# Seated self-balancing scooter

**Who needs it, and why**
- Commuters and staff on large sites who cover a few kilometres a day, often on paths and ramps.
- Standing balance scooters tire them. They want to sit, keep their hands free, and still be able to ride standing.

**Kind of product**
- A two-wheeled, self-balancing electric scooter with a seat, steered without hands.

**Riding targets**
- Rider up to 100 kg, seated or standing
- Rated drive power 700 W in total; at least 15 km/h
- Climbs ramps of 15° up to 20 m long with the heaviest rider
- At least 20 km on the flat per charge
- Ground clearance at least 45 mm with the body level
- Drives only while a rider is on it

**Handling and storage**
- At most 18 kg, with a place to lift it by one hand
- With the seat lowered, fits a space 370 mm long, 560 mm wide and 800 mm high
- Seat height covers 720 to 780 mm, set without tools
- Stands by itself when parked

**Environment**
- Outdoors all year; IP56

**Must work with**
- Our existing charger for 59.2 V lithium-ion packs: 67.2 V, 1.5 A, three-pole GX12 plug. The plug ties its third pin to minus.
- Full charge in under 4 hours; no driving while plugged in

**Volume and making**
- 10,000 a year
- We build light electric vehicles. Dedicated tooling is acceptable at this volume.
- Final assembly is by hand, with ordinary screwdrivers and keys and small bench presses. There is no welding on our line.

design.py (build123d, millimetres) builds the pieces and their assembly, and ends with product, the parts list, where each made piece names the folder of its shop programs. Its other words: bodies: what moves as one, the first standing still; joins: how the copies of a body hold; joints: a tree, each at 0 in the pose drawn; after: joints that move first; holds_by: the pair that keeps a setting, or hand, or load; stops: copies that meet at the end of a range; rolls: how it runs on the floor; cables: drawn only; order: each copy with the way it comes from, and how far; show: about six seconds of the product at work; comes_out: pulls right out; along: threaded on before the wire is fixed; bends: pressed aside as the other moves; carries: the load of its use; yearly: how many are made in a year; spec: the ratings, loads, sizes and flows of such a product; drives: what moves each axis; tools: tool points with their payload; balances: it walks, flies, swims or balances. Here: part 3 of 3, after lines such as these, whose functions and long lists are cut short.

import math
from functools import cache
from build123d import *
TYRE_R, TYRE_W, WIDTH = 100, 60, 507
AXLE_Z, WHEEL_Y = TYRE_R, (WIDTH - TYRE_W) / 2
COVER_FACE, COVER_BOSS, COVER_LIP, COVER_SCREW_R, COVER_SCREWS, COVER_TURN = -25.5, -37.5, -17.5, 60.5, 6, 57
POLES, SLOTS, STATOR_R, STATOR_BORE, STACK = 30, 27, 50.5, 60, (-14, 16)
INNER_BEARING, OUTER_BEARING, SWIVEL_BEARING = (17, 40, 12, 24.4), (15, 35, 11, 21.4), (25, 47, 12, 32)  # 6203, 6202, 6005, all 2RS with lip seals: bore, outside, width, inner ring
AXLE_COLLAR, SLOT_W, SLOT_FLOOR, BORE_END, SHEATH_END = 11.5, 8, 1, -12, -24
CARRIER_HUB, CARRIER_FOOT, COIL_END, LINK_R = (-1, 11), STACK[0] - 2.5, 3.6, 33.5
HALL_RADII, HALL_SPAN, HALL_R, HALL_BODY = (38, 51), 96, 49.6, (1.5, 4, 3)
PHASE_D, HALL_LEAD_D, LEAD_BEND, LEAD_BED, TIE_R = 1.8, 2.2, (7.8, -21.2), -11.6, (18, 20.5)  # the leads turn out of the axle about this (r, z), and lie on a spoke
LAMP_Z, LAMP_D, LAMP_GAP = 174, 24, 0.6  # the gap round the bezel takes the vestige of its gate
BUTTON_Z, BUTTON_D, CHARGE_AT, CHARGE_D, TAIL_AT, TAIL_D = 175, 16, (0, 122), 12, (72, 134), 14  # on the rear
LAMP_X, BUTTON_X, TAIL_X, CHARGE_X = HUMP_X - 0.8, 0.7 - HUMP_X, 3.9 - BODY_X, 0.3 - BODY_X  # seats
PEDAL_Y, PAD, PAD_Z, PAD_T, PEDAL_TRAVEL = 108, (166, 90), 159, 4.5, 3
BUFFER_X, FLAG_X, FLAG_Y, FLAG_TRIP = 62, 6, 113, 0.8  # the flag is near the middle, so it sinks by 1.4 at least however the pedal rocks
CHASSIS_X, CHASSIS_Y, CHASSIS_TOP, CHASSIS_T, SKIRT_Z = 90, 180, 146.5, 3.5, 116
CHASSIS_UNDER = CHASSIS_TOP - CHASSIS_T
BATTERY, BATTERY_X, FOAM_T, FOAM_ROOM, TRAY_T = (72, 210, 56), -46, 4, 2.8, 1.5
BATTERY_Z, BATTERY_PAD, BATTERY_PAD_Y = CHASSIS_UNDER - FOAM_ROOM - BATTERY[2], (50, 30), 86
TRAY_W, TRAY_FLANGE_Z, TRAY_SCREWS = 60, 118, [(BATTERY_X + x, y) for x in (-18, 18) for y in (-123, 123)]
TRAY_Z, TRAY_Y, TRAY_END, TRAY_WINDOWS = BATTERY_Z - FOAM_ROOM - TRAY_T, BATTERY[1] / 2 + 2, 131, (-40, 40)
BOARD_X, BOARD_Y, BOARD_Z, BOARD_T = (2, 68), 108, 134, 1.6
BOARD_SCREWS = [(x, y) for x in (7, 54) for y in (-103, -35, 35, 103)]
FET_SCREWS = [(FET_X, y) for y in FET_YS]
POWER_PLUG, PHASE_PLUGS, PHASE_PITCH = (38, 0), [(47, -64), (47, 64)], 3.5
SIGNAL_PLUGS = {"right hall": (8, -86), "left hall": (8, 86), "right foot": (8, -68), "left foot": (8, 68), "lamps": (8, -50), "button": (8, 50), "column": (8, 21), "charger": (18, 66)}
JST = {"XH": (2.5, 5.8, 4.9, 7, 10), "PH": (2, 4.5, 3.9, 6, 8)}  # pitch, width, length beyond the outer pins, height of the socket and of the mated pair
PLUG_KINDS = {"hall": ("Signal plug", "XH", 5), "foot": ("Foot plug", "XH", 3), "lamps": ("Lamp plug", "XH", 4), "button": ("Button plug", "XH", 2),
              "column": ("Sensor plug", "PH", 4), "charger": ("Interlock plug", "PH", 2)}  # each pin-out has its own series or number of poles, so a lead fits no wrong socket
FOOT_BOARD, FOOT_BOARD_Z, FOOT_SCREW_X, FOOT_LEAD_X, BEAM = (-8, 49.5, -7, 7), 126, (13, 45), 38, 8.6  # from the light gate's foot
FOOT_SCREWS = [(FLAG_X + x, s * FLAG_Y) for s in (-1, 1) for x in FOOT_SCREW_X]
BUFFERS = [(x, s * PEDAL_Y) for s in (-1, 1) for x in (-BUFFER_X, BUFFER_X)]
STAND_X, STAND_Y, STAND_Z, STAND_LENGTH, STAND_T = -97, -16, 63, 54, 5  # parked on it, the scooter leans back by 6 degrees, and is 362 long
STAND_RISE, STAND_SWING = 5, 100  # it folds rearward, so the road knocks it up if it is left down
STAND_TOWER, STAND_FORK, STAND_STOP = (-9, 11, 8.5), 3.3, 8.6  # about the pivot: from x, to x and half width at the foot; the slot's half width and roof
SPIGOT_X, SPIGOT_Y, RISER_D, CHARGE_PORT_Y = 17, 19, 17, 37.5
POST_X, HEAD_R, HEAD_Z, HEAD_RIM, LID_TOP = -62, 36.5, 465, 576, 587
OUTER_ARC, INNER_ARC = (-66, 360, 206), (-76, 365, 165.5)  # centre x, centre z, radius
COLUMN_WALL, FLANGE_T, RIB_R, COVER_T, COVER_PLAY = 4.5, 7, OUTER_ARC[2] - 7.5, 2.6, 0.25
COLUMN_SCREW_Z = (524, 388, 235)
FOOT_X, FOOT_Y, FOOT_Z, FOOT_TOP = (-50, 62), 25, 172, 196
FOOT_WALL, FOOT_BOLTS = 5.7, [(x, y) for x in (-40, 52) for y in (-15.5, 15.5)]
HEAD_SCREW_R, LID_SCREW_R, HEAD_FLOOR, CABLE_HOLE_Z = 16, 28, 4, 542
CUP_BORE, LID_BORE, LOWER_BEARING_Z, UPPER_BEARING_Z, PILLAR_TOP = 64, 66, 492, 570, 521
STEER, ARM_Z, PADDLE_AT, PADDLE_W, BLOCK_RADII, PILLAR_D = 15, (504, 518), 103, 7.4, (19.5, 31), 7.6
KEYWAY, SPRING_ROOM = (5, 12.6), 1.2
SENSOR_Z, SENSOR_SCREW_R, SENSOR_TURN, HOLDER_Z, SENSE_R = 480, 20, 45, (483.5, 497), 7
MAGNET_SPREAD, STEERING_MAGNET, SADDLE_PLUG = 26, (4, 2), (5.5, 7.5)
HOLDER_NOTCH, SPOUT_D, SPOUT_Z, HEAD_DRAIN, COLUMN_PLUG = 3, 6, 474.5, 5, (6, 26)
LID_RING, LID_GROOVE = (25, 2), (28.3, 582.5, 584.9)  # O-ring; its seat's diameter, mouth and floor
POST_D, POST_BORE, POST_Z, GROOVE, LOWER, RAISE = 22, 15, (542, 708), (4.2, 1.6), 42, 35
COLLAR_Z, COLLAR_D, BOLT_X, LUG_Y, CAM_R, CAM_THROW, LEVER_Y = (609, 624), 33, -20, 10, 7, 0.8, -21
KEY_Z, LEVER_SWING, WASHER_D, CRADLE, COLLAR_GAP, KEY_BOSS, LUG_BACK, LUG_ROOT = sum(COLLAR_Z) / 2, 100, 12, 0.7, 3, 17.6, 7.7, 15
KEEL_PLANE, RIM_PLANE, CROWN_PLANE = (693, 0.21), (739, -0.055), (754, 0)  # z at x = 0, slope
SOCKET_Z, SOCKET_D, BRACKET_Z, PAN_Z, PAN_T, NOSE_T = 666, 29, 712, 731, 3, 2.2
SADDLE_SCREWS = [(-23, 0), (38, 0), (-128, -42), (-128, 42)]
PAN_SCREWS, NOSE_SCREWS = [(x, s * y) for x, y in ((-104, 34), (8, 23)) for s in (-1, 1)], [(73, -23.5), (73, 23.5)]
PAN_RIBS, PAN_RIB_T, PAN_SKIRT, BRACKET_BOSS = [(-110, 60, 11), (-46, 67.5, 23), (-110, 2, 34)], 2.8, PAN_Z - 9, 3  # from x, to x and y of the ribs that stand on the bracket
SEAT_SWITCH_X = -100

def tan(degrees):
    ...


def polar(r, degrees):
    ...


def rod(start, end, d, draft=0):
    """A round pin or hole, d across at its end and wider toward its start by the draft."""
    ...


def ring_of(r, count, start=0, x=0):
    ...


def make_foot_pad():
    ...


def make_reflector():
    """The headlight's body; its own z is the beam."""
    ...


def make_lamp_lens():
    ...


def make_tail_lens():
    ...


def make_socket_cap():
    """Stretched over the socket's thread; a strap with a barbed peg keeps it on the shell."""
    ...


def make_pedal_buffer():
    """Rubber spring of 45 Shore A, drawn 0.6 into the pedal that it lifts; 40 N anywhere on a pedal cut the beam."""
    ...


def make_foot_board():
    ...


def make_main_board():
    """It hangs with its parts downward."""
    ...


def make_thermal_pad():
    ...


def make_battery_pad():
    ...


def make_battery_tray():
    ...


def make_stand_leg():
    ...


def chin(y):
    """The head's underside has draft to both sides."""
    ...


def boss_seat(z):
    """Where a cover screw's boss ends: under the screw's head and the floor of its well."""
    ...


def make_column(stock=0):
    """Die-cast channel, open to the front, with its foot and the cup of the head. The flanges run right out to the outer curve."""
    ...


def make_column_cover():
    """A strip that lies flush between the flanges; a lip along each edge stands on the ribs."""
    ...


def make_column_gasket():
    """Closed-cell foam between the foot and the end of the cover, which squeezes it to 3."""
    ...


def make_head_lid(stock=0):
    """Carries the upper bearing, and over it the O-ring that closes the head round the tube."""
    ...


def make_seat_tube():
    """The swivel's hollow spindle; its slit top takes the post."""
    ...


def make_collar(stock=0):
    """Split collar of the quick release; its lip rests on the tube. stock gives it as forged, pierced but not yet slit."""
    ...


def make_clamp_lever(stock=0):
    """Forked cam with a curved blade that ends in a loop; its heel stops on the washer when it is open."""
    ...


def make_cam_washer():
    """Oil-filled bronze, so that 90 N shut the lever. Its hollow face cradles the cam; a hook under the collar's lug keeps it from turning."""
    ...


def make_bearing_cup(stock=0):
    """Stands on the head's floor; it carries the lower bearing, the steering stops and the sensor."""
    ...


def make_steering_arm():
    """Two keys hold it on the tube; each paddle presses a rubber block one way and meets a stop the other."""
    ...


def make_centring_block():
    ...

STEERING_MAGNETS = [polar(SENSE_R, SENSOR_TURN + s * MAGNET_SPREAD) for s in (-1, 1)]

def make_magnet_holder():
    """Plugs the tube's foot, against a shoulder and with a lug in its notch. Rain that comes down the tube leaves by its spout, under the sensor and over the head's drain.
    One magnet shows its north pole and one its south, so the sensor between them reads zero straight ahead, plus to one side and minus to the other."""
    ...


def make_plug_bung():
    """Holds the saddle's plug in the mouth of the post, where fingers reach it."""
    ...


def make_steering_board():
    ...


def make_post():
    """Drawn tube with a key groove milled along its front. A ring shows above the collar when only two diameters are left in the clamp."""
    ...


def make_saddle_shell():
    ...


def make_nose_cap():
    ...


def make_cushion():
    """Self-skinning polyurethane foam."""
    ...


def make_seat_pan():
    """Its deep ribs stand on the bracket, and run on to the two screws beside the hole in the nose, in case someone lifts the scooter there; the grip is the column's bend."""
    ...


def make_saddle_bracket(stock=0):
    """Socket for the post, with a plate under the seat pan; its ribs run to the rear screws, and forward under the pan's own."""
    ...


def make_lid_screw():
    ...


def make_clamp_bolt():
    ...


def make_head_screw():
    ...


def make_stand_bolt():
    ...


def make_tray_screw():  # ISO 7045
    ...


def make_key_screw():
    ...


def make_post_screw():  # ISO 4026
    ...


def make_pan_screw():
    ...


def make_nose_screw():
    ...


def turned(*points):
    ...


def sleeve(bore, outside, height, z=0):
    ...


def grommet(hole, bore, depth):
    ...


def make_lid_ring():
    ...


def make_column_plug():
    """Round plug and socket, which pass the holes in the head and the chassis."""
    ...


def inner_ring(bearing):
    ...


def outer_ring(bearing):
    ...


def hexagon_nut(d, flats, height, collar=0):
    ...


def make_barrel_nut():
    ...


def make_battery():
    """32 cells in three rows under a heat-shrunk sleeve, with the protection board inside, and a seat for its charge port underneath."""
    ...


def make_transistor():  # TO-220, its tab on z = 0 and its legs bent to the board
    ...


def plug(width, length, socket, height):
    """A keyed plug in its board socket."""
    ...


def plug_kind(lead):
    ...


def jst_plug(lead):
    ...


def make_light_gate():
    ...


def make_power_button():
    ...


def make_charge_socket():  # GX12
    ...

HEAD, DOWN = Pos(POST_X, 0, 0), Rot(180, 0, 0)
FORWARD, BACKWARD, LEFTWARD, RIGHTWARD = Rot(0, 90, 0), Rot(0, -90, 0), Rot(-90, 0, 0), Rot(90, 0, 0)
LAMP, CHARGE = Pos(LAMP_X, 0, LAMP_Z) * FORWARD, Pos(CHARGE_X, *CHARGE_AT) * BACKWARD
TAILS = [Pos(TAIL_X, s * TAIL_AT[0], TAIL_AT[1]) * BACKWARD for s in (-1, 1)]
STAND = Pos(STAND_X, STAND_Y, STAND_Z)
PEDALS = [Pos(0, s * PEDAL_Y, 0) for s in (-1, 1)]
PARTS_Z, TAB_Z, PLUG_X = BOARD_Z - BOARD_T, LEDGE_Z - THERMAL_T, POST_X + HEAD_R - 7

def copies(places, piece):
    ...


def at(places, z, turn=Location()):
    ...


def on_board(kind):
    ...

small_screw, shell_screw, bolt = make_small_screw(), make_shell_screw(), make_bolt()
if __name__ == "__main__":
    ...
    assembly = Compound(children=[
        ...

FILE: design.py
        *copies(PEDALS, make_foot_pad()),  # Foot pad
        *copies(at(BUFFERS, CHASSIS_TOP), make_pedal_buffer()),  # Pedal buffer
        *copies(at([(FLAG_X, -FLAG_Y), (FLAG_X, FLAG_Y)], FOOT_BOARD_Z - BOARD_T), make_foot_board()),  # Foot board
        *copies(at([(FLAG_X, -FLAG_Y), (FLAG_X, FLAG_Y)], FOOT_BOARD_Z), make_light_gate()),  # Light gate
        Pos(0, 0, BOARD_Z) * DOWN * make_main_board(),  # Main board-1
        *copies(at(BOARD_SCREWS, PARTS_Z, DOWN) + at(FOOT_SCREWS, FOOT_BOARD_Z - BOARD_T, DOWN) + at(ring_of(SENSOR_SCREW_R, 2, SENSOR_TURN, POST_X), SENSOR_Z - BOARD_T, DOWN), small_screw),  # Board screw
        Pos(0, 0, TAB_Z) * make_thermal_pad(),  # Thermal pad-1
        *copies(at(FET_SCREWS, TAB_Z), make_transistor()),  # Transistor
        *copies(at(FET_SCREWS, TAB_Z - 1.3, DOWN), small_screw),  # Transistor screw
        Pos(*POWER_PLUG, PARTS_Z) * DOWN * plug(8.2, 15.6, 12, 20),  # Power plug-1
        *copies(at(PHASE_PLUGS, PARTS_Z, DOWN), plug(6, 13, 10, 17)),  # Phase plug
        *copies(on_board("hall"), jst_plug("hall")),  # Signal plug
        *copies(on_board("foot"), jst_plug("foot")),  # Foot plug
        *copies(on_board("lamps"), jst_plug("lamps")),  # Lamp plug
        *copies(on_board("button"), jst_plug("button")),  # Button plug
        *copies(on_board("column"), jst_plug("column")),  # Sensor plug
        *copies(on_board("charger"), jst_plug("charger")),  # Interlock plug
        Pos(BATTERY_X, 0, BATTERY_Z) * make_battery(),  # Battery-1
        *copies([Pos(BATTERY_X, s * BATTERY_PAD_Y, z) for z in (TRAY_Z + TRAY_T, CHASSIS_UNDER - FOAM_T) for s in (-1, 1)], make_battery_pad()),  # Battery pad
        make_battery_tray(),  # Battery tray-1
        Pos(BATTERY_X, CHARGE_PORT_Y, BATTERY_Z) * DOWN * plug(5.2, 10.2, 8, 15),  # Charge plug-1
        *copies(at(TRAY_SCREWS, TRAY_FLANGE_Z - TRAY_T, DOWN), make_tray_screw()),  # Tray screw
        STAND * Pos(0, 0.05 - STAND_FORK) * Rot(0, STAND_RISE, 180) * RIGHTWARD * make_stand_leg(),  # Stand leg-1
        STAND * Pos(0, STAND_FORK) * RIGHTWARD * sleeve(6.2, 15, 2),  # Friction washer-1
        STAND * Pos(0, STAND_TOWER[2] + 0.22) * LEFTWARD * make_stand_bolt(),  # Stand bolt-1
        STAND * Pos(0, -STAND_TOWER[2] - 0.22) * RIGHTWARD * hexagon_nut(6, 10, 5.2, 1.8),  # Stand nut-1
        LAMP * make_reflector(),  # Reflector-1
        LAMP * make_lamp_lens(),  # Lamp lens-1
        LAMP * turned((0, -9.6), (9.45, -9.6), (9.45, -8), (2.8, -8), (2.8, -5.5), (2, -3.5, "arc"), (0, -2.7)),  # Headlight LED-1
        *copies(TAILS, make_tail_lens()),  # Tail lens
        *copies(TAILS, turned((0, -9), (2.9, -9), (2.9, -8), (2.5, -8), (2.5, -2.9), (1.77, -1.13, "arc"), (0, -0.4))),  # Tail LED
        Pos(BUTTON_X, 0, BUTTON_Z) * BACKWARD * make_power_button(),  # Power button-1
        Pos(BUTTON_X + 5.65, 0, BUTTON_Z) * BACKWARD * hexagon_nut(BUTTON_D, 19, 3),  # Button nut-1
        CHARGE * make_charge_socket(),  # Charge socket-1
        CHARGE * Pos(0, 0, -5.35) * hexagon_nut(12, 15, 2.8),  # Socket nut-1
        CHARGE * make_socket_cap(),  # Socket cap-1
        make_column(),  # Column-1
        *copies(at(FOOT_BOLTS, FOOT_Z - 6, DOWN), bolt),  # Column bolt
        Pos(POST_X + HEAD_R, 0, CABLE_HOLE_Z) * FORWARD * grommet(8.5, COLUMN_PLUG[0] - 0.4, 5.5),  # Grommet-1
        Pos(PLUG_X, 0, CABLE_HOLE_Z) * FORWARD * make_column_plug(),  # Column plug-1
        Pos(SPIGOT_X, 0, FOOT_Z + 3) * grommet(RISER_D + 0.2, 2.9, 3.5),  # Riser grommet-1
        Pos(FOOT_X[1], 0, FOOT_TOP) * Rot(0, 2, 0) * make_column_gasket(),  # Column gasket-1
        make_column_cover(),  # Column cover-1
        *copies([Pos(boss_seat(z) + 2, 0, z) * FORWARD for z in COLUMN_SCREW_Z], small_screw),  # Column screw
        HEAD * make_head_lid(),  # Head lid-1
        Pos(POST_X, 0, LID_GROOVE[2] - LID_RING[1] / 2) * make_lid_ring(),  # Lid ring-1
        *copies(at(ring_of(LID_SCREW_R, 4, 45, POST_X), LID_TOP - 4.2), make_lid_screw()),  # Lid screw
        *copies([Pos(x, y, chin(y)) * DOWN for x, y in ring_of(HEAD_SCREW_R, 4, x=POST_X)], make_head_screw()),  # Head screw
        HEAD * make_bearing_cup(),  # Bearing cup-1
        *copies([Pos(POST_X, 0, z) for z in (LOWER_BEARING_Z, UPPER_BEARING_Z)], inner_ring(SWIVEL_BEARING)),  # Swivel bearing inner ring
        *copies([Pos(POST_X, 0, z) for z in (LOWER_BEARING_Z, UPPER_BEARING_Z)], outer_ring(SWIVEL_BEARING)),  # Swivel bearing outer ring
        HEAD * make_seat_tube(),  # Seat tube-1
        Pos(POST_X, 0, UPPER_BEARING_Z - SPRING_ROOM) * sleeve(25.4, 31, SPRING_ROOM),  # Wave spring-1
        HEAD * make_steering_arm(),  # Steering arm-1
        *copies([Pos(POST_X, 0, sum(ARM_Z) / 2) * turn for turn in (Location(), DOWN)], make_centring_block()),  # Centring block
        HEAD * make_magnet_holder(),  # Magnet holder-1
        *copies([HEAD * place for place in at(STEERING_MAGNETS, HOLDER_Z[0])], rod((0, 0, 0), (0, 0, STEERING_MAGNET[1]), STEERING_MAGNET[0])),  # Steering magnet
        Pos(POST_X, 0, POST_Z[0]) * make_plug_bung(),  # Plug bung-1
        Pos(POST_X, 0, POST_Z[0] + 12) * DOWN * plug(*SADDLE_PLUG, 12, 22),  # Saddle plug-1
        Pos(POST_X, 0, SENSOR_Z - BOARD_T) * Rot(0, 0, SENSOR_TURN) * make_steering_board(),  # Steering board-1
        HEAD * make_collar(),  # Collar-1
        HEAD * make_clamp_lever(),  # Clamp lever-1
        Pos(POST_X + BOLT_X, 0.5 - LUG_Y, KEY_Z) * RIGHTWARD * make_cam_washer(),  # Cam washer-1
        Pos(POST_X + BOLT_X, LEVER_Y, KEY_Z) * make_barrel_nut(),  # Barrel nut-1
        Pos(POST_X + BOLT_X, LUG_Y - 0.5, KEY_Z) * LEFTWARD * make_clamp_bolt(),  # Clamp bolt-1
        Pos(POST_X + KEY_BOSS, 0, KEY_Z) * FORWARD * make_key_screw(),  # Key screw-1
        HEAD * make_post(),  # Post-1
        HEAD * make_saddle_bracket(),  # Saddle bracket-1
        Pos(POST_X, 0.5 - SOCKET_D / 2, SOCKET_Z + 6) * RIGHTWARD * make_post_screw(),  # Post screw-1
        make_saddle_shell(),  # Saddle shell-1
        make_nose_cap(),  # Nose cap-1
        make_seat_pan(),  # Seat pan-1
        make_cushion(),  # Cushion-1
        Pos(SEAT_SWITCH_X, 0, PAN_Z) * turned((0, 0), (18, 0), (18, 2), (0, 2)),  # Seat switch-1
        *copies(at(PAN_SCREWS, POST_Z[1] - BRACKET_BOSS, DOWN), make_pan_screw()),  # Pan screw
        *copies(at(SADDLE_SCREWS, BRACKET_Z + 1, DOWN), shell_screw),  # Saddle screw
        *copies(at(NOSE_SCREWS, PAN_SKIRT + PAN_T), make_nose_screw()),  # Nose screw
    ])


# ---- The product

def named(piece, first=1, last=None):
    return [f"{piece}-{k}" for k in range(first, (last or first) + 1)]


def one(*pieces):
    return [f"{piece}-1" for piece in pieces]


def made(name, material, finish, **more):
    return {name: {"folder": name.lower().replace(" ", "_"), "material": material, "finish": finish, **more}}


def bought(name, what, finish=None, grams=None, material=None, **more):
    facts = {"bought": what, "finish": finish, "grams": grams, "material": material, **more}
    return {name: {key: value for key, value in facts.items() if value}}


def thread(d, pitch, start, end, male=False):
    return {"threads": [{"male": male, "d": d, "pitch": pitch, "from": start, "to": end}]}


def put(what, way=None, travel=60):
    step = {"put": [what] if isinstance(what, str) else what}
    return {**step, "from": list(way), "travel": travel} if way else step


def group(name, *steps):
    return {"group": name, "steps": list(steps)}


UP, BELOW, AHEAD, BEHIND, LEFT_SIDE, RIGHT_SIDE = (0, 0, 1), (0, 0, -1), (1, 0, 0), (-1, 0, 0), (0, 1, 0), (0, -1, 0)


def of_wheel(k, piece, count=1):
    return named(piece, count * (k - 1) + 1, count * k)


def rotor(k):
    return [f"{piece}-{k}" for piece in ("Tyre", "Hub", "Magnet ring", "Motor cover", "Wheel disc", "Disc insert", "Hub bearing outer ring", "Cover bearing outer ring")] + of_wheel(k, "Rotor magnet", POLES) + of_wheel(k, "Cover screw", COVER_SCREWS)


def wheel_joins(k):
    pairs = [("Magnet ring", "Hub", "press"), ("Stator carrier", "Axle", "press"), ("Stator core", "Stator carrier", "press"), ("Hall board", "Stator winding", "glue"), ("Wheel disc", "Hub", "glue"), ("Disc insert", "Wheel disc", "glue"),
             ("Hub bearing outer ring", "Hub", "press"), ("Cover bearing outer ring", "Motor cover", "press"), ("Foot pad", None, "glue"), ("Light gate", "Foot board", "solder"), ("Tail LED", "Tail lens", "glue"), ("Axle seal", "Axle", "press"),
             ("Cable bush", "Axle", "press"), ("Axle grommet", "Axle", "press"), ("Tyre", "Hub", "press"), ("Lead tie", "Stator carrier", "tie")]
    return ([[f"{a}-{k}", f"{b}-{k}" if b else ("Right pedal-1", "Left pedal-1")[k - 1], how] for a, b, how in pairs]
            + [[magnet, f"Magnet ring-{k}", "glue"] for magnet in of_wheel(k, "Rotor magnet", POLES)] + [[switch, f"{piece}-{k}", how] for switch in of_wheel(k, "Hall switch", 3) for piece, how in (("Hall board", "solder"), ("Stator core", "glue"))])


def wheel_steps(k):
    outer, inner = (RIGHT_SIDE, LEFT_SIDE) if k == 1 else (LEFT_SIDE, RIGHT_SIDE)
    n = lambda *pieces: [f"{piece}-{k}" for piece in pieces]
    return [group(f"hall {k}", put(n("Hall board")), put(of_wheel(k, "Hall switch", 3), outer, 15)),
            group(f"stator {k}", put(n("Axle")), put(n("Cable bush"), UP, 12), put(n("Stator carrier"), outer, 45), put(n("Stator core", "Stator winding"), outer), put(f"@hall {k}", inner, 90), {**put(n("Lead tie")), "in_place": "tied"}),
            group(f"cover {k}", put(n("Motor cover")), put(n("Cover bearing inner ring", "Cover bearing outer ring"), outer, 20)),
            group(f"wheel {k}", put(n("Hub")), put(n("Magnet ring"), inner, 45), put(of_wheel(k, "Rotor magnet", POLES), inner, 45), put(n("Hub bearing inner ring", "Hub bearing outer ring"), inner), put(n("Tyre"), inner, 70),
                  put(f"@stator {k}", inner, 70), put(f"@cover {k}", inner, 90), put(of_wheel(k, "Cover screw", COVER_SCREWS), inner, 25), put(n("Axle seal"), inner), put(n("Axle grommet"), inner, 12), put(n("Wheel disc"), outer, 15), put(n("Disc insert"), outer, 10))]

def cable(d, finish, *points):
    """points are (x, y, z) on the frame, or (body, x, y, z)."""
    spots = [Vector(p[-3:]) for p in points]
    ways = [((spots[min(k + 1, len(spots) - 1)] - p).normalized() if k < len(spots) - 1 else Vector()) + ((p - spots[k - 1]).normalized() if k else Vector()) for k, p in enumerate(spots)]
    return {"d": d, "finish": finish, "through": [[p[0] if len(p) == 4 else "frame", [round(v, 1) for v in spot], [round(v, 3) for v in way.normalized()]] for p, spot, way in zip(points, spots, ways)]}


def laid(d, finish, radius, *corners):
    """A lead on the frame that runs straight from corner to corner, and takes each at this radius."""
    spots = [Vector(p) for p in corners]
    ways = [(b - a).normalized() for a, b in zip(spots, spots[1:])]
    through = [(spots[0], ways[0])]
    for p, u, v in zip(spots[1:], ways, ways[1:]):
        reach = radius * tan(u.get_angle(v) / 2)
        through += [(p - u * reach, u), (p + (v - u).normalized() * (math.hypot(radius, reach) - radius), (u + v).normalized()), (p + v * reach, v)]
    return {"d": d, "finish": finish, "through": [["frame", [round(k, 2) for k in spot], [round(k, 3) for k in way]] for spot, way in through + [(spots[-1], ways[-1])]]}


def shifted(points, by, way=LEFT_SIDE):
    return [(*p[:-3], *(u + by * v for u, v in zip(p[-3:], way))) for p in points]


def twin(d, finish, apart, *points, way=LEFT_SIDE):
    """A lead and its black return, side by side."""
    return [cable(d, colour, *shifted(points, s * apart / 2, way)) for colour, s in ((finish, 1), ("black plastic", -1))]


def to_plug(name, *way):
    (x, y), height = SIGNAL_PLUGS[name], JST[plug_kind(name)[1]][-1]
    return [*way, (x, y, PARTS_Z - 17), (x, y, PARTS_Z - height)]


def motor_leads(s):
    """The sheath ends inside the axle. The leads turn up through the slot one by one, are tied to the carrier's spoke, and stay 2.5 and more from the cover."""
    def lead(d, finish, x, z, *onward):
        radius = z - LEAD_BEND[1]
        way = [(LEAD_BEND[0] - radius, SHEATH_END), (LEAD_BEND[0] - radius, z), (TIE_R[1] + 1.5, z), *onward]
        return laid(d, finish, radius, *((x, s * (WHEEL_Y + along), AXLE_Z + r) for r, along in way))
    phase, hall = STACK[0] - 1.4, STACK[0] - COIL_END - 1.2
    return [*(lead(PHASE_D, f"{colour} plastic", k * (PHASE_D + 0.05), LEAD_BED - PHASE_D / 2, (29, phase), (LINK_R, phase)) for k, colour in zip((-1, 0, 1), ("yellow", "green", "blue"))),
            lead(HALL_LEAD_D, "red plastic", 0, LEAD_BED - PHASE_D - HALL_LEAD_D / 2 - 0.1, (31.5, hall), (HALL_RADII[0], hall))]


def side_cables(s):
    side = "left" if s > 0 else "right"
    split, phase, hall, foot = (6, s * 104, AXLE_Z), PHASE_PLUGS[s > 0], SIGNAL_PLUGS[side + " hall"], SIGNAL_PLUGS[side + " foot"]
    gate = (FLAG_X + FOOT_LEAD_X, s * FLAG_Y)
    return [*motor_leads(s),
            laid(5.5, "black rubber", 17, (0, s * (WHEEL_Y + SHEATH_END), AXLE_Z), (0, s * 120, AXLE_Z), split),
            laid(4.5, "yellow plastic", 14, split, (14, s * 83, AXLE_Z), (*phase, AXLE_Z), (*phase, PARTS_Z - 17)),
            laid(HALL_LEAD_D, "red plastic", 8, split, (*hall, AXLE_Z), (*hall, PARTS_Z - 10)),
            laid(2, "grey plastic", 7, (*gate, FOOT_BOARD_Z - BOARD_T), (*gate, 111), (gate[0], s * 86, 111), (*foot, 111), (*foot, PARTS_Z - 10))]


def up_the_column():
    """The signal cable lies on the ribs, under the cover and beside its screws."""
    return [(OUTER_ARC[0] + x, 6.8, OUTER_ARC[1] + z) for x, z in (polar(RIB_R + 1.9, a) for a in range(-45, 64, 6))]


TAIL_LINK = [(-103, 68, 134), (-101, 48, 134), (-114, 0, 137), (-114, -32, 137), (-103, -42, 135), (-100, -56, 134), (-103, -68, 134)]
TAIL_RUN = to_plug("lamps", (-102, -77, 130), (-96, -100, 112), (-80, -114, 106), (-20, -114, 106), (-4, -102, 108), (-2, -70, 108), (3, -54, 109))

# Supply rails
#   VBAT  59.2 V (67.2 full), 30 A fused: battery with its protection board and thermistor, by the XT60 lead to both bridges
#   +12V  0.6 A, step-down converter on the main board, started by the power button and held on by the controller: gate drivers
#   +5V   0.4 A, step-down converter: Hall switches, light gates, lamps, buzzer
#   +3V3  0.1 A, regulator: controller, gyroscope, radio, current and steering sensors
# Right and left motor, 8.7 A rated and 30 A peak: six transistors each, MR30 plug, three phase wires through the axle
#   A thermistor watches the transistors, and the windings' heat is summed from the measured currents; hot, flat or too fast, it beeps and tilts the rider back; with a full pack it holds descents to 1.3 m/s in the same way
# Hall switches: five wires in the same sheath, to the right and left signal plugs
# Foot switches: light gates, to the foot plugs. Both must first show light; the seat switch and a pedal together then start the drive, which runs while two of the three are pressed. On one alone it beeps, brakes to a stop and switches off
# Steering sensor and seat switch: short lead to the plug in the head's wall, and column cable to the sensor plug; the seat switch's coiled lead draws out of the tube with the post
# Headlight and tail lamps: lamp plug. Power button: button plug; the controller lets go of the supply only at rest and without a rider
# Charge socket: 67.2 V 1.5 A, by the XT30 plug to the battery's fused charge port, whose diode keeps the socket's pins dead
#   The charger ties the third pin to minus, and by the interlock plug that blocks the drive
CABLES = [
    *side_cables(-1), *side_cables(1),
    *twin(3.6, "red plastic", 7.2, (BATTERY_X + BATTERY[0] / 2, 0, 96), (10, 0, 94), (27, 0, 94), (*POWER_PLUG, PARTS_Z - 28), (*POWER_PLUG, PARTS_Z - 20)),
    *twin(1.8, "red plastic", 3, (CHARGE_X + 13, *CHARGE_AT), (-102, 2, 120), (-96, 20, 106), (-94, 60, 98), (-92, 100, 92), (-80, 118, 82), (-62, 112, 72), (-52, 80, 66), (BATTERY_X, 52, 61.5),
          (BATTERY_X, CHARGE_PORT_Y + 2.5, BATTERY_Z - 21), (BATTERY_X, CHARGE_PORT_Y, BATTERY_Z - 15)),  # long enough to be plugged with the lower shell off
    cable(1.2, "yellow plastic", *to_plug("charger", (CHARGE_X + 13, CHARGE_AT[0], CHARGE_AT[1] + 2.5), (-102, 3, 124), (-95, 30, 114), (-93, 98, 108), (-80, 114, 109), (-20, 114, 109), (-4, 104, 111), (1, 84, 108), (14, 70, 108))),
    cable(3, "black rubber", (POST_X + 8, 8, SENSOR_Z - BOARD_T), (POST_X + 12, 8, 474), (POST_X + 22, 6.5, 476), (POST_X + 27.8, 1, 482), (POST_X + 29.4, 0, 488), (POST_X + 29.8, 0, 494), (POST_X + 29.8, 0, 506), (POST_X + 21, 0, 522), (POST_X + 18.5, 0, 532),
          (POST_X + 22, 0, CABLE_HOLE_Z - 2), (PLUG_X, 0, CABLE_HOLE_Z)),
    cable(3, "black rubber", *to_plug("column", (PLUG_X + COLUMN_PLUG[1], 0, CABLE_HOLE_Z), (3, 1, CABLE_HOLE_Z), (15, 5.5, CABLE_HOLE_Z - 0.5), *up_the_column()[::-1], (68, 2, 211), (59, -4, 205.5), (44, -7, 203.5), (26, -4, 199),
                                          (SPIGOT_X, 0, 186), (SPIGOT_X, 0, 168), (12, 2, 152), (1, 8, 141), (-0.7, 11, 131), (0, 14, 117), (4, 19, 111))),
    *twin(1, "grey plastic", 1.1, (POST_X - 6, -6, SENSOR_Z - BOARD_T), (POST_X - 6, -6, SPOUT_Z), (POST_X - 3, -3, SPOUT_Z - 3.8), ("swivel", POST_X, 0, SPOUT_Z - 0.5), ("swivel", POST_X, 0, HOLDER_Z[0] + 5),
          *(("swivel", POST_X + x, y, 492 + 1.6 * k) for k, (x, y) in enumerate(polar(7, 90 * k) for k in range(22))), ("saddle", POST_X, 0, POST_Z[0] - 10)),
    *twin(1.2, "grey plastic", 1.4, ("saddle", POST_X, 0, POST_Z[0] + 12), ("saddle", POST_X, 0, 700), ("saddle", POST_X, 0, PAN_Z - 4), ("saddle", POST_X - 6, 0, PAN_Z + 1.6), ("saddle", SEAT_SWITCH_X + 18, 0, PAN_Z + 1.2)),
    *twin(1.4, "white plastic", 2.5, *to_plug("lamps", (LAMP_X - 9.6, 0, LAMP_Z), (82, 0, 170), (83, -3, 158), (94, -10, 150), (97, -16, 130), (90, -24, 110), (50, -40, 104), (16, -48, 108))),
    cable(1.4, "red plastic", *shifted([(TAIL_X + 9, -TAIL_AT[0], TAIL_AT[1]), *TAIL_RUN], -1.3)),
    cable(1.4, "yellow plastic", *shifted([(TAIL_X + 9, TAIL_AT[0], TAIL_AT[1])], -1.3), *TAIL_LINK, *shifted([(TAIL_X + 9, -TAIL_AT[0], TAIL_AT[1])], 1.3)),
    cable(1.4, "black plastic", *shifted([(TAIL_X + 9, TAIL_AT[0], TAIL_AT[1]), *((x + 2, y, z) for x, y, z in TAIL_LINK[:-1]), *TAIL_RUN], 1.3)),
    *twin(1.4, "blue plastic", 2.5, *to_plug("button", (BUTTON_X + 23, 0, BUTTON_Z), (-68, 2, 170), (-72, 8, 156), (-92, 14, 150), (-96, 40, 140), (-95, 100, 112), (-80, 114, 106), (-20, 114, 106), (-4, 102, 108), (-2, 70, 108), (3, 54, 109))),
]

BOARD_PLUGS = [copy for kind, (piece, _, _) in PLUG_KINDS.items() for copy in named(piece, 1, len(on_board(kind)))] + named("Phase plug", 1, 2) + one("Power plug")
CAST, WHITE, BLACK = "aluminium A380", "white plastic", "black plastic"
STATOR = "frameless outer-rotor motor stator 101 x 30, 27 slots, wound for 60 V 350 W: 0.85 N m/A, 0.7 ohm"
# A slope of 15 degrees with a 100 kg rider takes 15.8 N m a wheel with rolling drag, which leaves 4.2 to balance with.
MOTOR = {"rated": 7.4, "peak": 20, "speed": 2700}

product = {
    "name": "Airwheel self-balancing seated scooter",
    "yearly": 10000,
    "pieces": {
        **made("Chassis", CAST, "dark grey paint"), **made("Upper shell", "ASA", WHITE), **made("Lower shell", "ASA", WHITE), **made("Badge", "ASA", "#1f7fd0 plastic"),
        **made("Hub", CAST, "aluminium"), **made("Magnet ring", "mild steel S235", "zinc steel"), **made("Motor cover", CAST, "aluminium"),
        **made("Wheel disc", "ASA", WHITE), **made("Disc insert", "ASA", "#1560c0 plastic"), **made("Axle", "steel C45", "blackened steel"), **made("Stator carrier", CAST, "aluminium"),
        **made("Axle clamp", "steel C45", "zinc steel"), **made("Right pedal", "PA6-GF30", BLACK), **made("Left pedal", "PA6-GF30", BLACK), **made("Foot pad", "rubber EPDM", "black rubber"),
        **made("Axle seal", "rubber EPDM", "black rubber"), **made("Pedal buffer", "rubber NR", "black rubber"), **made("Thermal pad", "silicone", "grey rubber"), **made("Battery pad", "foam", "black rubber"), **made("Battery tray", "steel DC01", "zinc steel"),
        **made("Hall board", "FR4", "green plastic"), **made("Foot board", "FR4", "green plastic"), **made("Main board", "FR4", "green plastic"), **made("Steering board", "FR4", "green plastic"),
        **made("Stand leg", "structural steel S355", "zinc steel"), **made("Cable bush", "rubber EPDM", "black rubber"), **made("Plug bung", "rubber EPDM", "black rubber"),
        **made("Fork seal", "rubber EPDM", "black rubber"), **made("Horn seal", "foam", "black rubber"),
        **made("Reflector", "ABS", "chrome"), **made("Lamp lens", "PC", "clear"), **made("Tail lens", "PC", "#c0281e plastic"), **made("Socket cap", "rubber EPDM", "black rubber"),
        **made("Column", CAST, "white paint"), **made("Column cover", "ASA", WHITE), **made("Column gasket", "foam", "white rubber"), **made("Head lid", CAST, "white paint"), **made("Bearing cup", CAST, "aluminium"),
        **made("Seat tube", "structural steel S355", "chrome"), **made("Steering arm", "sintered steel", "steel"), **made("Centring block", "rubber NR", "black rubber"), **made("Magnet holder", "PA6-GF30", BLACK),
        **made("Collar", "aluminium 6061-T6", "chrome"), **made("Clamp lever", "zinc", "chrome"), **made("Cam washer", "sintered bronze", "bronze"), **made("Post", "aluminium 7075-T6", "aluminium"),
        **made("Saddle bracket", CAST, "white paint"), **made("Saddle shell", "ASA", WHITE), **made("Nose cap", "ASA", WHITE), **made("Seat pan", "PA6-GF30", BLACK), **made("Cushion", "foam", "black rubber"),
        **bought("Tyre", "solid scooter tyre 200 x 60, bore 122", "black rubber", material="rubber NR"), **bought("Grommet", "push-in cable grommet, hole 8.5, bore 5.6", "black rubber", 0.3, "rubber EPDM"),
        **bought("Axle grommet", "push-in cable grommet, hole 7, bore 5.4", "black rubber", 0.2, "rubber EPDM"), **bought("Riser grommet", "slit push-in cable grommet, hole 17, bore 2.9", "black rubber", 1.4, "rubber EPDM"),
        **bought("Lid ring", "ORING 25x2"), **bought("Column plug", "sealed round four-pole in-line connector, 6 across, 2 A", BLACK, 2),
        **bought("Seam gasket", "self-adhesive closed-cell EPDM foam strip 2 x 2", "white rubber", material="foam"), **bought("Friction washer", "rubber washer 6 x 15 x 2", "black rubber", material="rubber EPDM"),
        **bought("Wave spring", "wave spring washer 25.4 x 31, 2.5 free, 120 N at 1.2", "steel", 1.2, "spring steel"), **bought("Charge plug", "XT30 connector, plug and socket, 15 A", "yellow plastic", 2),
        **bought("Stator core", STATOR, "steel", 690, "electrical steel M400-50A"), **bought("Stator winding", STATOR, "copper", 380, "copper"),
        **bought("Rotor magnet", "neodymium arc magnet N38H 30 x 10 x 2.4, nickel plated", "chrome", 5.4), **bought("Hall switch", "Hall switch SS41F, 5 V", BLACK, 0.1), **bought("Lead tie", "cable tie 2.5 x 100, heat-stabilised", BLACK, 0.2, "PA6", flexible=True),
        **bought("Hub bearing inner ring", "BEARING 6202"), **bought("Hub bearing outer ring", "BEARING 6202"), **bought("Cover bearing inner ring", "BEARING 6203"), **bought("Cover bearing outer ring", "BEARING 6203"),
        **bought("Swivel bearing inner ring", "BEARING 6005"), **bought("Swivel bearing outer ring", "BEARING 6005"),
        **bought("Battery", "lithium-ion battery pack 16S2P 18650, 59.2 V 4.4 Ah 260 Wh, with BMS protection board, thermistor, and a charge port with 3 A fuse and blocking diode", "#1e78d2 plastic", 1600),
        **bought("Transistor", "MOSFET CSD19533KCS 100 V 86 A 10.5 mOhm, TO-220, with insulating bush", BLACK, 2), **bought("Light gate", "slotted optical switch ITR9608, 5 V", BLACK, 0.6),
        **bought("Power plug", "XT60 connector, plug and board socket, 60 A", "yellow plastic", 7), **bought("Phase plug", "MR30 three-pole connector, plug and board socket, 30 A peak", "yellow plastic", 3),
        **bought("Signal plug", "JST XH five-pole connector, plug and board socket, 3 A", WHITE, 1), **bought("Foot plug", "JST XH three-pole connector, plug and board socket, 3 A", WHITE, 0.7),
        **bought("Lamp plug", "JST XH four-pole connector, plug and board socket, 3 A", WHITE, 0.8), **bought("Button plug", "JST XH two-pole connector, plug and board socket, 3 A", WHITE, 0.5),
        **bought("Sensor plug", "JST PH four-pole connector, plug and board socket, 2 A", WHITE, 0.5), **bought("Interlock plug", "JST PH two-pole connector, plug and board socket, 2 A", WHITE, 0.3),
        **bought("Saddle plug", "JST SM two-pole latching connector, 3 A", BLACK, 1),
        **bought("Headlight LED", "white LED 3 V 0.3 W on a 19 mm aluminium star", "#f0e070 plastic", 2), **bought("Tail LED", "red LED 5 mm 2 V 20 mA", "#c0281e plastic", 0.3),
        **bought("Power button", "momentary push switch 16 mm, 100 V 1 A, IP65", "chrome", 10, **thread(16, 1, [0, 0, 0], [0, 0, -18], True)), **bought("Button nut", "panel nut M16x1", "chrome", 2, **thread(16, 1, [0, 0, 0], [0, 0, 3])),
        **bought("Seat switch", "membrane seat occupancy switch 36 mm, 5 V", "grey plastic", 3),
        **bought("Charge socket", "GX12 three-pole panel socket, 125 V 5 A", "chrome", 7, **thread(12, 1, [0, 0, 0], [0, 0, -9], True)), **bought("Socket nut", "GX12 panel nut M12x1", "chrome", 2, **thread(12, 1, [0, 0, 0], [0, 0, 2.8])),
        **bought("Barrel nut", "barrel nut M5, 8 x 16", "chrome", 5, "stainless steel 304", **thread(5, 0.8, [0, -3.9, 0], [0, 3.9, 0])), **bought("Steering magnet", "MAGNET 4x2"),
        # Every machine screw that has no locking nut goes in with thread lock
        # The lid screws pull on the bearing cup, and through its feet on the head's floor: the driver is set to 0.8 N m for them, and to 2 N m for the head screws
        **bought("Shell screw", "TAPPING 3.5x13"), **bought("Board screw", "ISO7045 M3x8"), **bought("Column screw", "ISO7045 M3x8", "blackened steel"), **bought("Saddle screw", "TAPPING 3.5x13", "blackened steel"), **bought("Nose screw", "TAPPING 4.2x13"),
        **bought("Tray screw", "ISO7045 M4x10"), **bought("Pan screw", "TAPPING 4.2x16"), **bought("Cover screw", "ISO10642 M4x16", "blackened steel"), **bought("Transistor screw", "ISO7045 M3x8"),
        **bought("Axle bolt", "ISO4762 M8x20"), **bought("Column bolt", "ISO4762 M8x20"), **bought("Lid screw", "ISO4762 M4x70"), **bought("Head screw", "ISO7380 M4x12", "blackened steel"), **bought("Clamp bolt", "ISO4762 M5x35"),
        **bought("Key screw", "ISO7380 M4x8"), **bought("Post screw", "ISO4026 M3x6", "blackened steel"), **bought("Stand bolt", "ISO7380 M6x25"), **bought("Stand nut", "ISO7040 M6"),
    },
    "bodies": {
        "frame": ["Chassis-1"], "right wheel": rotor(1), "left wheel": rotor(2),
        "swivel": one("Seat tube", "Steering arm", "Magnet holder", "Wave spring", "Collar", "Cam washer", "Barrel nut", "Clamp bolt", "Key screw") + named("Steering magnet", 1, 2) + named("Swivel bearing inner ring", 1, 2),
        "saddle": one("Post", "Plug bung", "Saddle plug", "Saddle bracket", "Post screw", "Saddle shell", "Nose cap", "Seat pan", "Cushion", "Seat switch") + named("Pan screw", 1, 4) + named("Saddle screw", 1, 4) + named("Nose screw", 1, 2),
        "lever": one("Clamp lever"), "stand": one("Stand leg"), "right pedal": ["Right pedal-1", "Foot pad-1"], "left pedal": ["Left pedal-1", "Foot pad-2"],
    },
    "joins": [
        *wheel_joins(1), *wheel_joins(2),
        *([part, "Main board-1", "solder"] for part in named("Transistor", 1, 12) + BOARD_PLUGS),
        *([part, "Upper shell-1", "glue"] for part in named("Tail lens", 1, 2) + one("Reflector")),
        *([f"Battery pad-{k}", "Battery tray-1" if k < 3 else "Chassis-1", "glue"] for k in range(1, 5)), ["Charge plug-1", "Battery-1", "glue"],
        ["Fork seal-1", "Lower shell-1", "press"], ["Horn seal-1", "Lower shell-1", "glue"], ["Seam gasket-1", "Lower shell-1", "glue"], ["Riser grommet-1", "Chassis-1", "press"],
        *([buffer, "Chassis-1", "glue"] for buffer in named("Pedal buffer", 1, 4)), *([rubber, "Bearing cup-1", "glue"] for rubber in named("Centring block", 1, 2)),
        ["Badge-1", "Lower shell-1", "glue"], ["Lamp lens-1", "Reflector-1", "glue"], ["Headlight LED-1", "Reflector-1", "glue"], ["Socket cap-1", "Charge socket-1", "press"], ["Grommet-1", "Column-1", "press"], ["Column plug-1", "Grommet-1", "press"], ["Lid ring-1", "Head lid-1", "press"], ["Column gasket-1", "Column-1", "glue"],
        ["Swivel bearing outer ring-1", "Bearing cup-1", "press"], ["Swivel bearing outer ring-2", "Head lid-1", "press"],
        ["Magnet holder-1", "Seat tube-1", "glue"], *([magnet, "Magnet holder-1", "glue"] for magnet in named("Steering magnet", 1, 2)), ["Plug bung-1", "Post-1", "press"], ["Saddle plug-1", "Plug bung-1", "press"],
        ["Collar-1", "Seat tube-1", "clamp"], ["Clamp bolt-1", "Collar-1", "clamp"],  # the cam draws the bolt with about 2,800 N; with the lever open the bolt is only captive, and the key screw holds the collar
        ["Post-1", "Saddle bracket-1", "glue"], ["Nose cap-1", "Saddle shell-1", "glue"], ["Cushion-1", "Seat pan-1", "glue"], ["Seat switch-1", "Seat pan-1", "glue"],
    ],
    "joints": [
        {"name": "right wheel", "type": "hinge", "on": "frame", "moves": "right wheel", "at": [0, -WHEEL_Y, AXLE_Z], "axis": [0, 1, 0]},
        {"name": "left wheel", "type": "hinge", "on": "frame", "moves": "left wheel", "at": [0, WHEEL_Y, AXLE_Z], "axis": [0, 1, 0]},
        {"name": "steer", "type": "hinge", "on": "frame", "moves": "swivel", "at": [POST_X, 0, HEAD_RIM], "axis": [0, 0, 1], "range": [-STEER, STEER], "holds_by": ["Centring block-1", "Steering arm-1"]},
        {"name": "lever", "type": "hinge", "on": "swivel", "moves": "lever", "at": [POST_X + BOLT_X, LEVER_Y, KEY_Z], "axis": [0, 0, -1], "range": [0, LEVER_SWING], "holds_by": ["Clamp lever-1", "Cam washer-1"]},
        {"name": "height", "type": "slide", "on": "swivel", "moves": "saddle", "at": [POST_X, 0, KEY_Z], "axis": [0, 0, 1], "range": [-LOWER, RAISE], "comes_out": True, "after": {"lever": LEVER_SWING}, "holds_by": ["Seat tube-1", "Post-1"]},  # at its highest, two diameters of the post are still in the tube
        {"name": "stand", "type": "hinge", "on": "frame", "moves": "stand", "at": [STAND_X, STAND_Y, STAND_Z], "axis": [0, -1, 0], "range": [0, STAND_SWING], "holds_by": ["Friction washer-1", "Stand leg-1"]},
        *({"name": f"{side} pedal", "type": "slide", "on": "frame", "moves": f"{side} pedal", "at": [0, s * PEDAL_Y, PAD_Z], "axis": [0, 0, -1], "range": [0, PEDAL_TRAVEL], "holds_by": [f"Pedal buffer-{2 + s}", f"{side.title()} pedal-1"]} for side, s in (("right", -1), ("left", 1))),
    ],
    "stops": [
        *({"joint": "steer", "at": end, "between": ["Steering arm-1", "Bearing cup-1"]} for end in (-STEER, STEER)),
        *({"joint": "stand", "at": end, "between": ["Stand leg-1", "Chassis-1"]} for end in (0, STAND_SWING)),
        {"joint": "lever", "at": 0, "between": ["Clamp lever-1", "Collar-1"]}, {"joint": "lever", "at": LEVER_SWING, "between": ["Clamp lever-1", "Cam washer-1"]},
        {"joint": "height", "at": -LOWER, "between": ["Saddle bracket-1", "Collar-1"]},
        *({"joint": f"{side} pedal", "at": end, "between": [f"{side.title()} pedal-1", stop]} for side in ("right", "left") for end, stop in ((0, "Upper shell-1"), (PEDAL_TRAVEL, "Chassis-1"))),
    ],
    "bends": [*([rubber, "Steering arm-1"] for rubber in named("Centring block", 1, 2)), *([f"Pedal buffer-{k}", "Right pedal-1" if k < 3 else "Left pedal-1"] for k in range(1, 5))],
    "drives": [{"joint": f"{side} wheel", "by": [f"Stator core-{k}", f"Magnet ring-{k}"], **MOTOR} for k, side in ((1, "right"), (2, "left"))],
    "rolls": {"along": [1, 0, 0], "wheels": [["right wheel", "Tyre-1"], ["left wheel", "Tyre-2"]]},
    "balances": True,
    "carries": [{"on": ["Cushion-1"], "newtons": 1000}, {"on": named("Foot pad", 1, 2), "newtons": 1000}],  # a seated or a standing rider
    "tools": [{"on": "Cushion-1", "at": [POST_X, 0, CROWN_PLANE[0]], "payload_kg": 100}],
    "cables": CABLES,
    "order": [
        *wheel_steps(1), *wheel_steps(2),
        group("headlight", put("Reflector-1"), put("Lamp lens-1", AHEAD, 10), put("Headlight LED-1", BEHIND, 15)),
        *(group(f"tail lamp {k}", put(f"Tail lens-{k}"), put(f"Tail LED-{k}", AHEAD, 15)) for k in (1, 2)),
        group("top", put("Upper shell-1"), put("@headlight", AHEAD, 45), put("@tail lamp 1", BEHIND, 25), put("@tail lamp 2", BEHIND, 25), put("Power button-1", BEHIND, 55), put("Button nut-1", AHEAD, 25)),
        *(group(f"pedal {k}", put(f"{side} pedal-1"), put(f"Foot pad-{k}", UP, 10)) for k, side in ((1, "Right"), (2, "Left"))),
        *(group(f"foot switch {k}", put(f"Foot board-{k}"), put(f"Light gate-{k}", UP, 10)) for k in (1, 2)),
        group("holder", put("Magnet holder-1"), put(named("Steering magnet", 1, 2), BELOW, 10)),
        group("spindle", put("Seat tube-1"), put("Steering arm-1", BELOW, 35), put("@holder", BELOW, 25), put("Wave spring-1", UP)),
        group("swivel", put("Bearing cup-1"), put(["Swivel bearing inner ring-1", "Swivel bearing outer ring-1"], UP, 35), put("Steering board-1", BELOW, 20), put(named("Board screw", 13, 14), BELOW, 25),
              put("@spindle", UP, 45), put(named("Centring block", 1, 2), UP, 125)),
        group("lid", put("Head lid-1"), put("Lid ring-1", BELOW, 20), put(["Swivel bearing inner ring-2", "Swivel bearing outer ring-2"], BELOW, 20)),
        group("quick release", put("Clamp lever-1"), put("Barrel nut-1", UP, 20)),
        group("column plug", put("Column plug-1"), put("Grommet-1", AHEAD, 25)),  # the sensor's short lead is led out of the head first, and the grommet is pushed over its plug
        group("column", put("Column-1"), put("Column gasket-1", AHEAD, 25), put("@swivel", UP, 115), put("@column plug", AHEAD, 25), put(named("Head screw", 1, 4), BELOW, 20), put("@lid", UP), put(named("Lid screw", 1, 4), UP, 80), put("Collar-1", UP, 20), put("Key screw-1", AHEAD, 12),
              put("Cam washer-1", RIGHT_SIDE, 15), put("@quick release", RIGHT_SIDE, 25), put("Clamp bolt-1", LEFT_SIDE, 45)),
        group("controller", put("Main board-1"), put(named("Transistor", 1, 12), UP, 10), put(BOARD_PLUGS, BELOW, 10)),
        group("pack", put("Battery-1"), put("Charge plug-1", BELOW, 10)),
        group("tray", put("Battery tray-1"), put(named("Battery pad", 1, 2), UP, 45)),
        group("bottom", put("Lower shell-1"), put("Seam gasket-1", UP, 30), put("Horn seal-1", UP, 30), put("Badge-1", AHEAD, 10), put("Charge socket-1", BEHIND, 25), put("Socket nut-1", AHEAD, 15), put("Socket cap-1", BEHIND, 10)),
        group("plug", put("Plug bung-1"), put("Saddle plug-1", BELOW, 20)),
        group("saddle", put("Saddle bracket-1"), put("Post-1", BELOW, 50), put("@plug", BELOW, 20), put("Post screw-1", RIGHT_SIDE, 12), put("Seat pan-1", UP, 20), put(named("Pan screw", 1, 4), BELOW, 20), put("Seat switch-1", UP, 10),
              put("Saddle shell-1", BELOW, 220), put(named("Saddle screw", 1, 4), BELOW, 50), put(named("Nose screw", 1, 2), UP, 25), put("Nose cap-1", UP, 25), put("Cushion-1", UP, 50)),
        put("Chassis-1"), put("Riser grommet-1", UP, 10), put(named("Battery pad", 3, 4), BELOW, 40), put(named("Pedal buffer", 1, 4), UP, 20), put("@pedal 1", UP, 45), put("@pedal 2", UP, 45), put("@top", UP, 80), put(named("Shell screw", 1, 4), BELOW),
        put("@column", UP, 50), put(named("Column bolt", 1, 4), BELOW, 90), put("Column cover-1", AHEAD, 180), put(named("Column screw", 1, 3), AHEAD, 30),
        put("Thermal pad-1", BELOW, 50), put("@controller", BELOW), put(named("Board screw", 1, 8), BELOW), put(named("Transistor screw", 1, 12), BELOW), put("@foot switch 1", BELOW, 50), put("@foot switch 2", BELOW, 50), put(named("Board screw", 9, 12), BELOW),
        put("@wheel 1", BELOW, 120), put("@wheel 2", BELOW, 120), put(named("Axle clamp", 1, 2), BELOW, 30), put(named("Axle bolt", 1, 8), BELOW, 40),
        put("@pack", BELOW, 70), put("@tray", BELOW, 50), put(named("Tray screw", 1, 4), BELOW),
        put("@bottom", BELOW, 150), put(named("Shell screw", 5, 12), BELOW, 100),
        put("Fork seal-1", BELOW, 30), put("Friction washer-1", BELOW, 25), put("Stand leg-1", BELOW, 30), put("Stand bolt-1", LEFT_SIDE, 27), put("Stand nut-1", RIGHT_SIDE, 9), put("@saddle", UP, 100),
    ],
    "show": [
        {"move": {"stand": STAND_SWING}, "seconds": 0.4}, {"move": {"stand": 0}, "seconds": 0.5},
        {"move": {"lever": LEVER_SWING}, "seconds": 0.4}, {"move": {"height": RAISE}, "seconds": 0.5}, {"move": {"lever": 0}, "seconds": 0.4},
        {"move": {"right pedal": PEDAL_TRAVEL, "left pedal": PEDAL_TRAVEL}, "light": True, "seconds": 0.3},
        {"move": {"roll": 500}, "seconds": 1.2}, {"move": {"roll": 800, "steer": STEER}, "seconds": 0.7}, {"move": {"roll": 1000, "steer": -STEER}, "seconds": 0.8},
        {"move": {"roll": 0, "steer": 0}, "seconds": 1.6},
    ],
    "spec": {"size": [329, WIDTH, 754], "grams": 15500, "volts": 59.2, "watts": 700, "ip": 56},
}
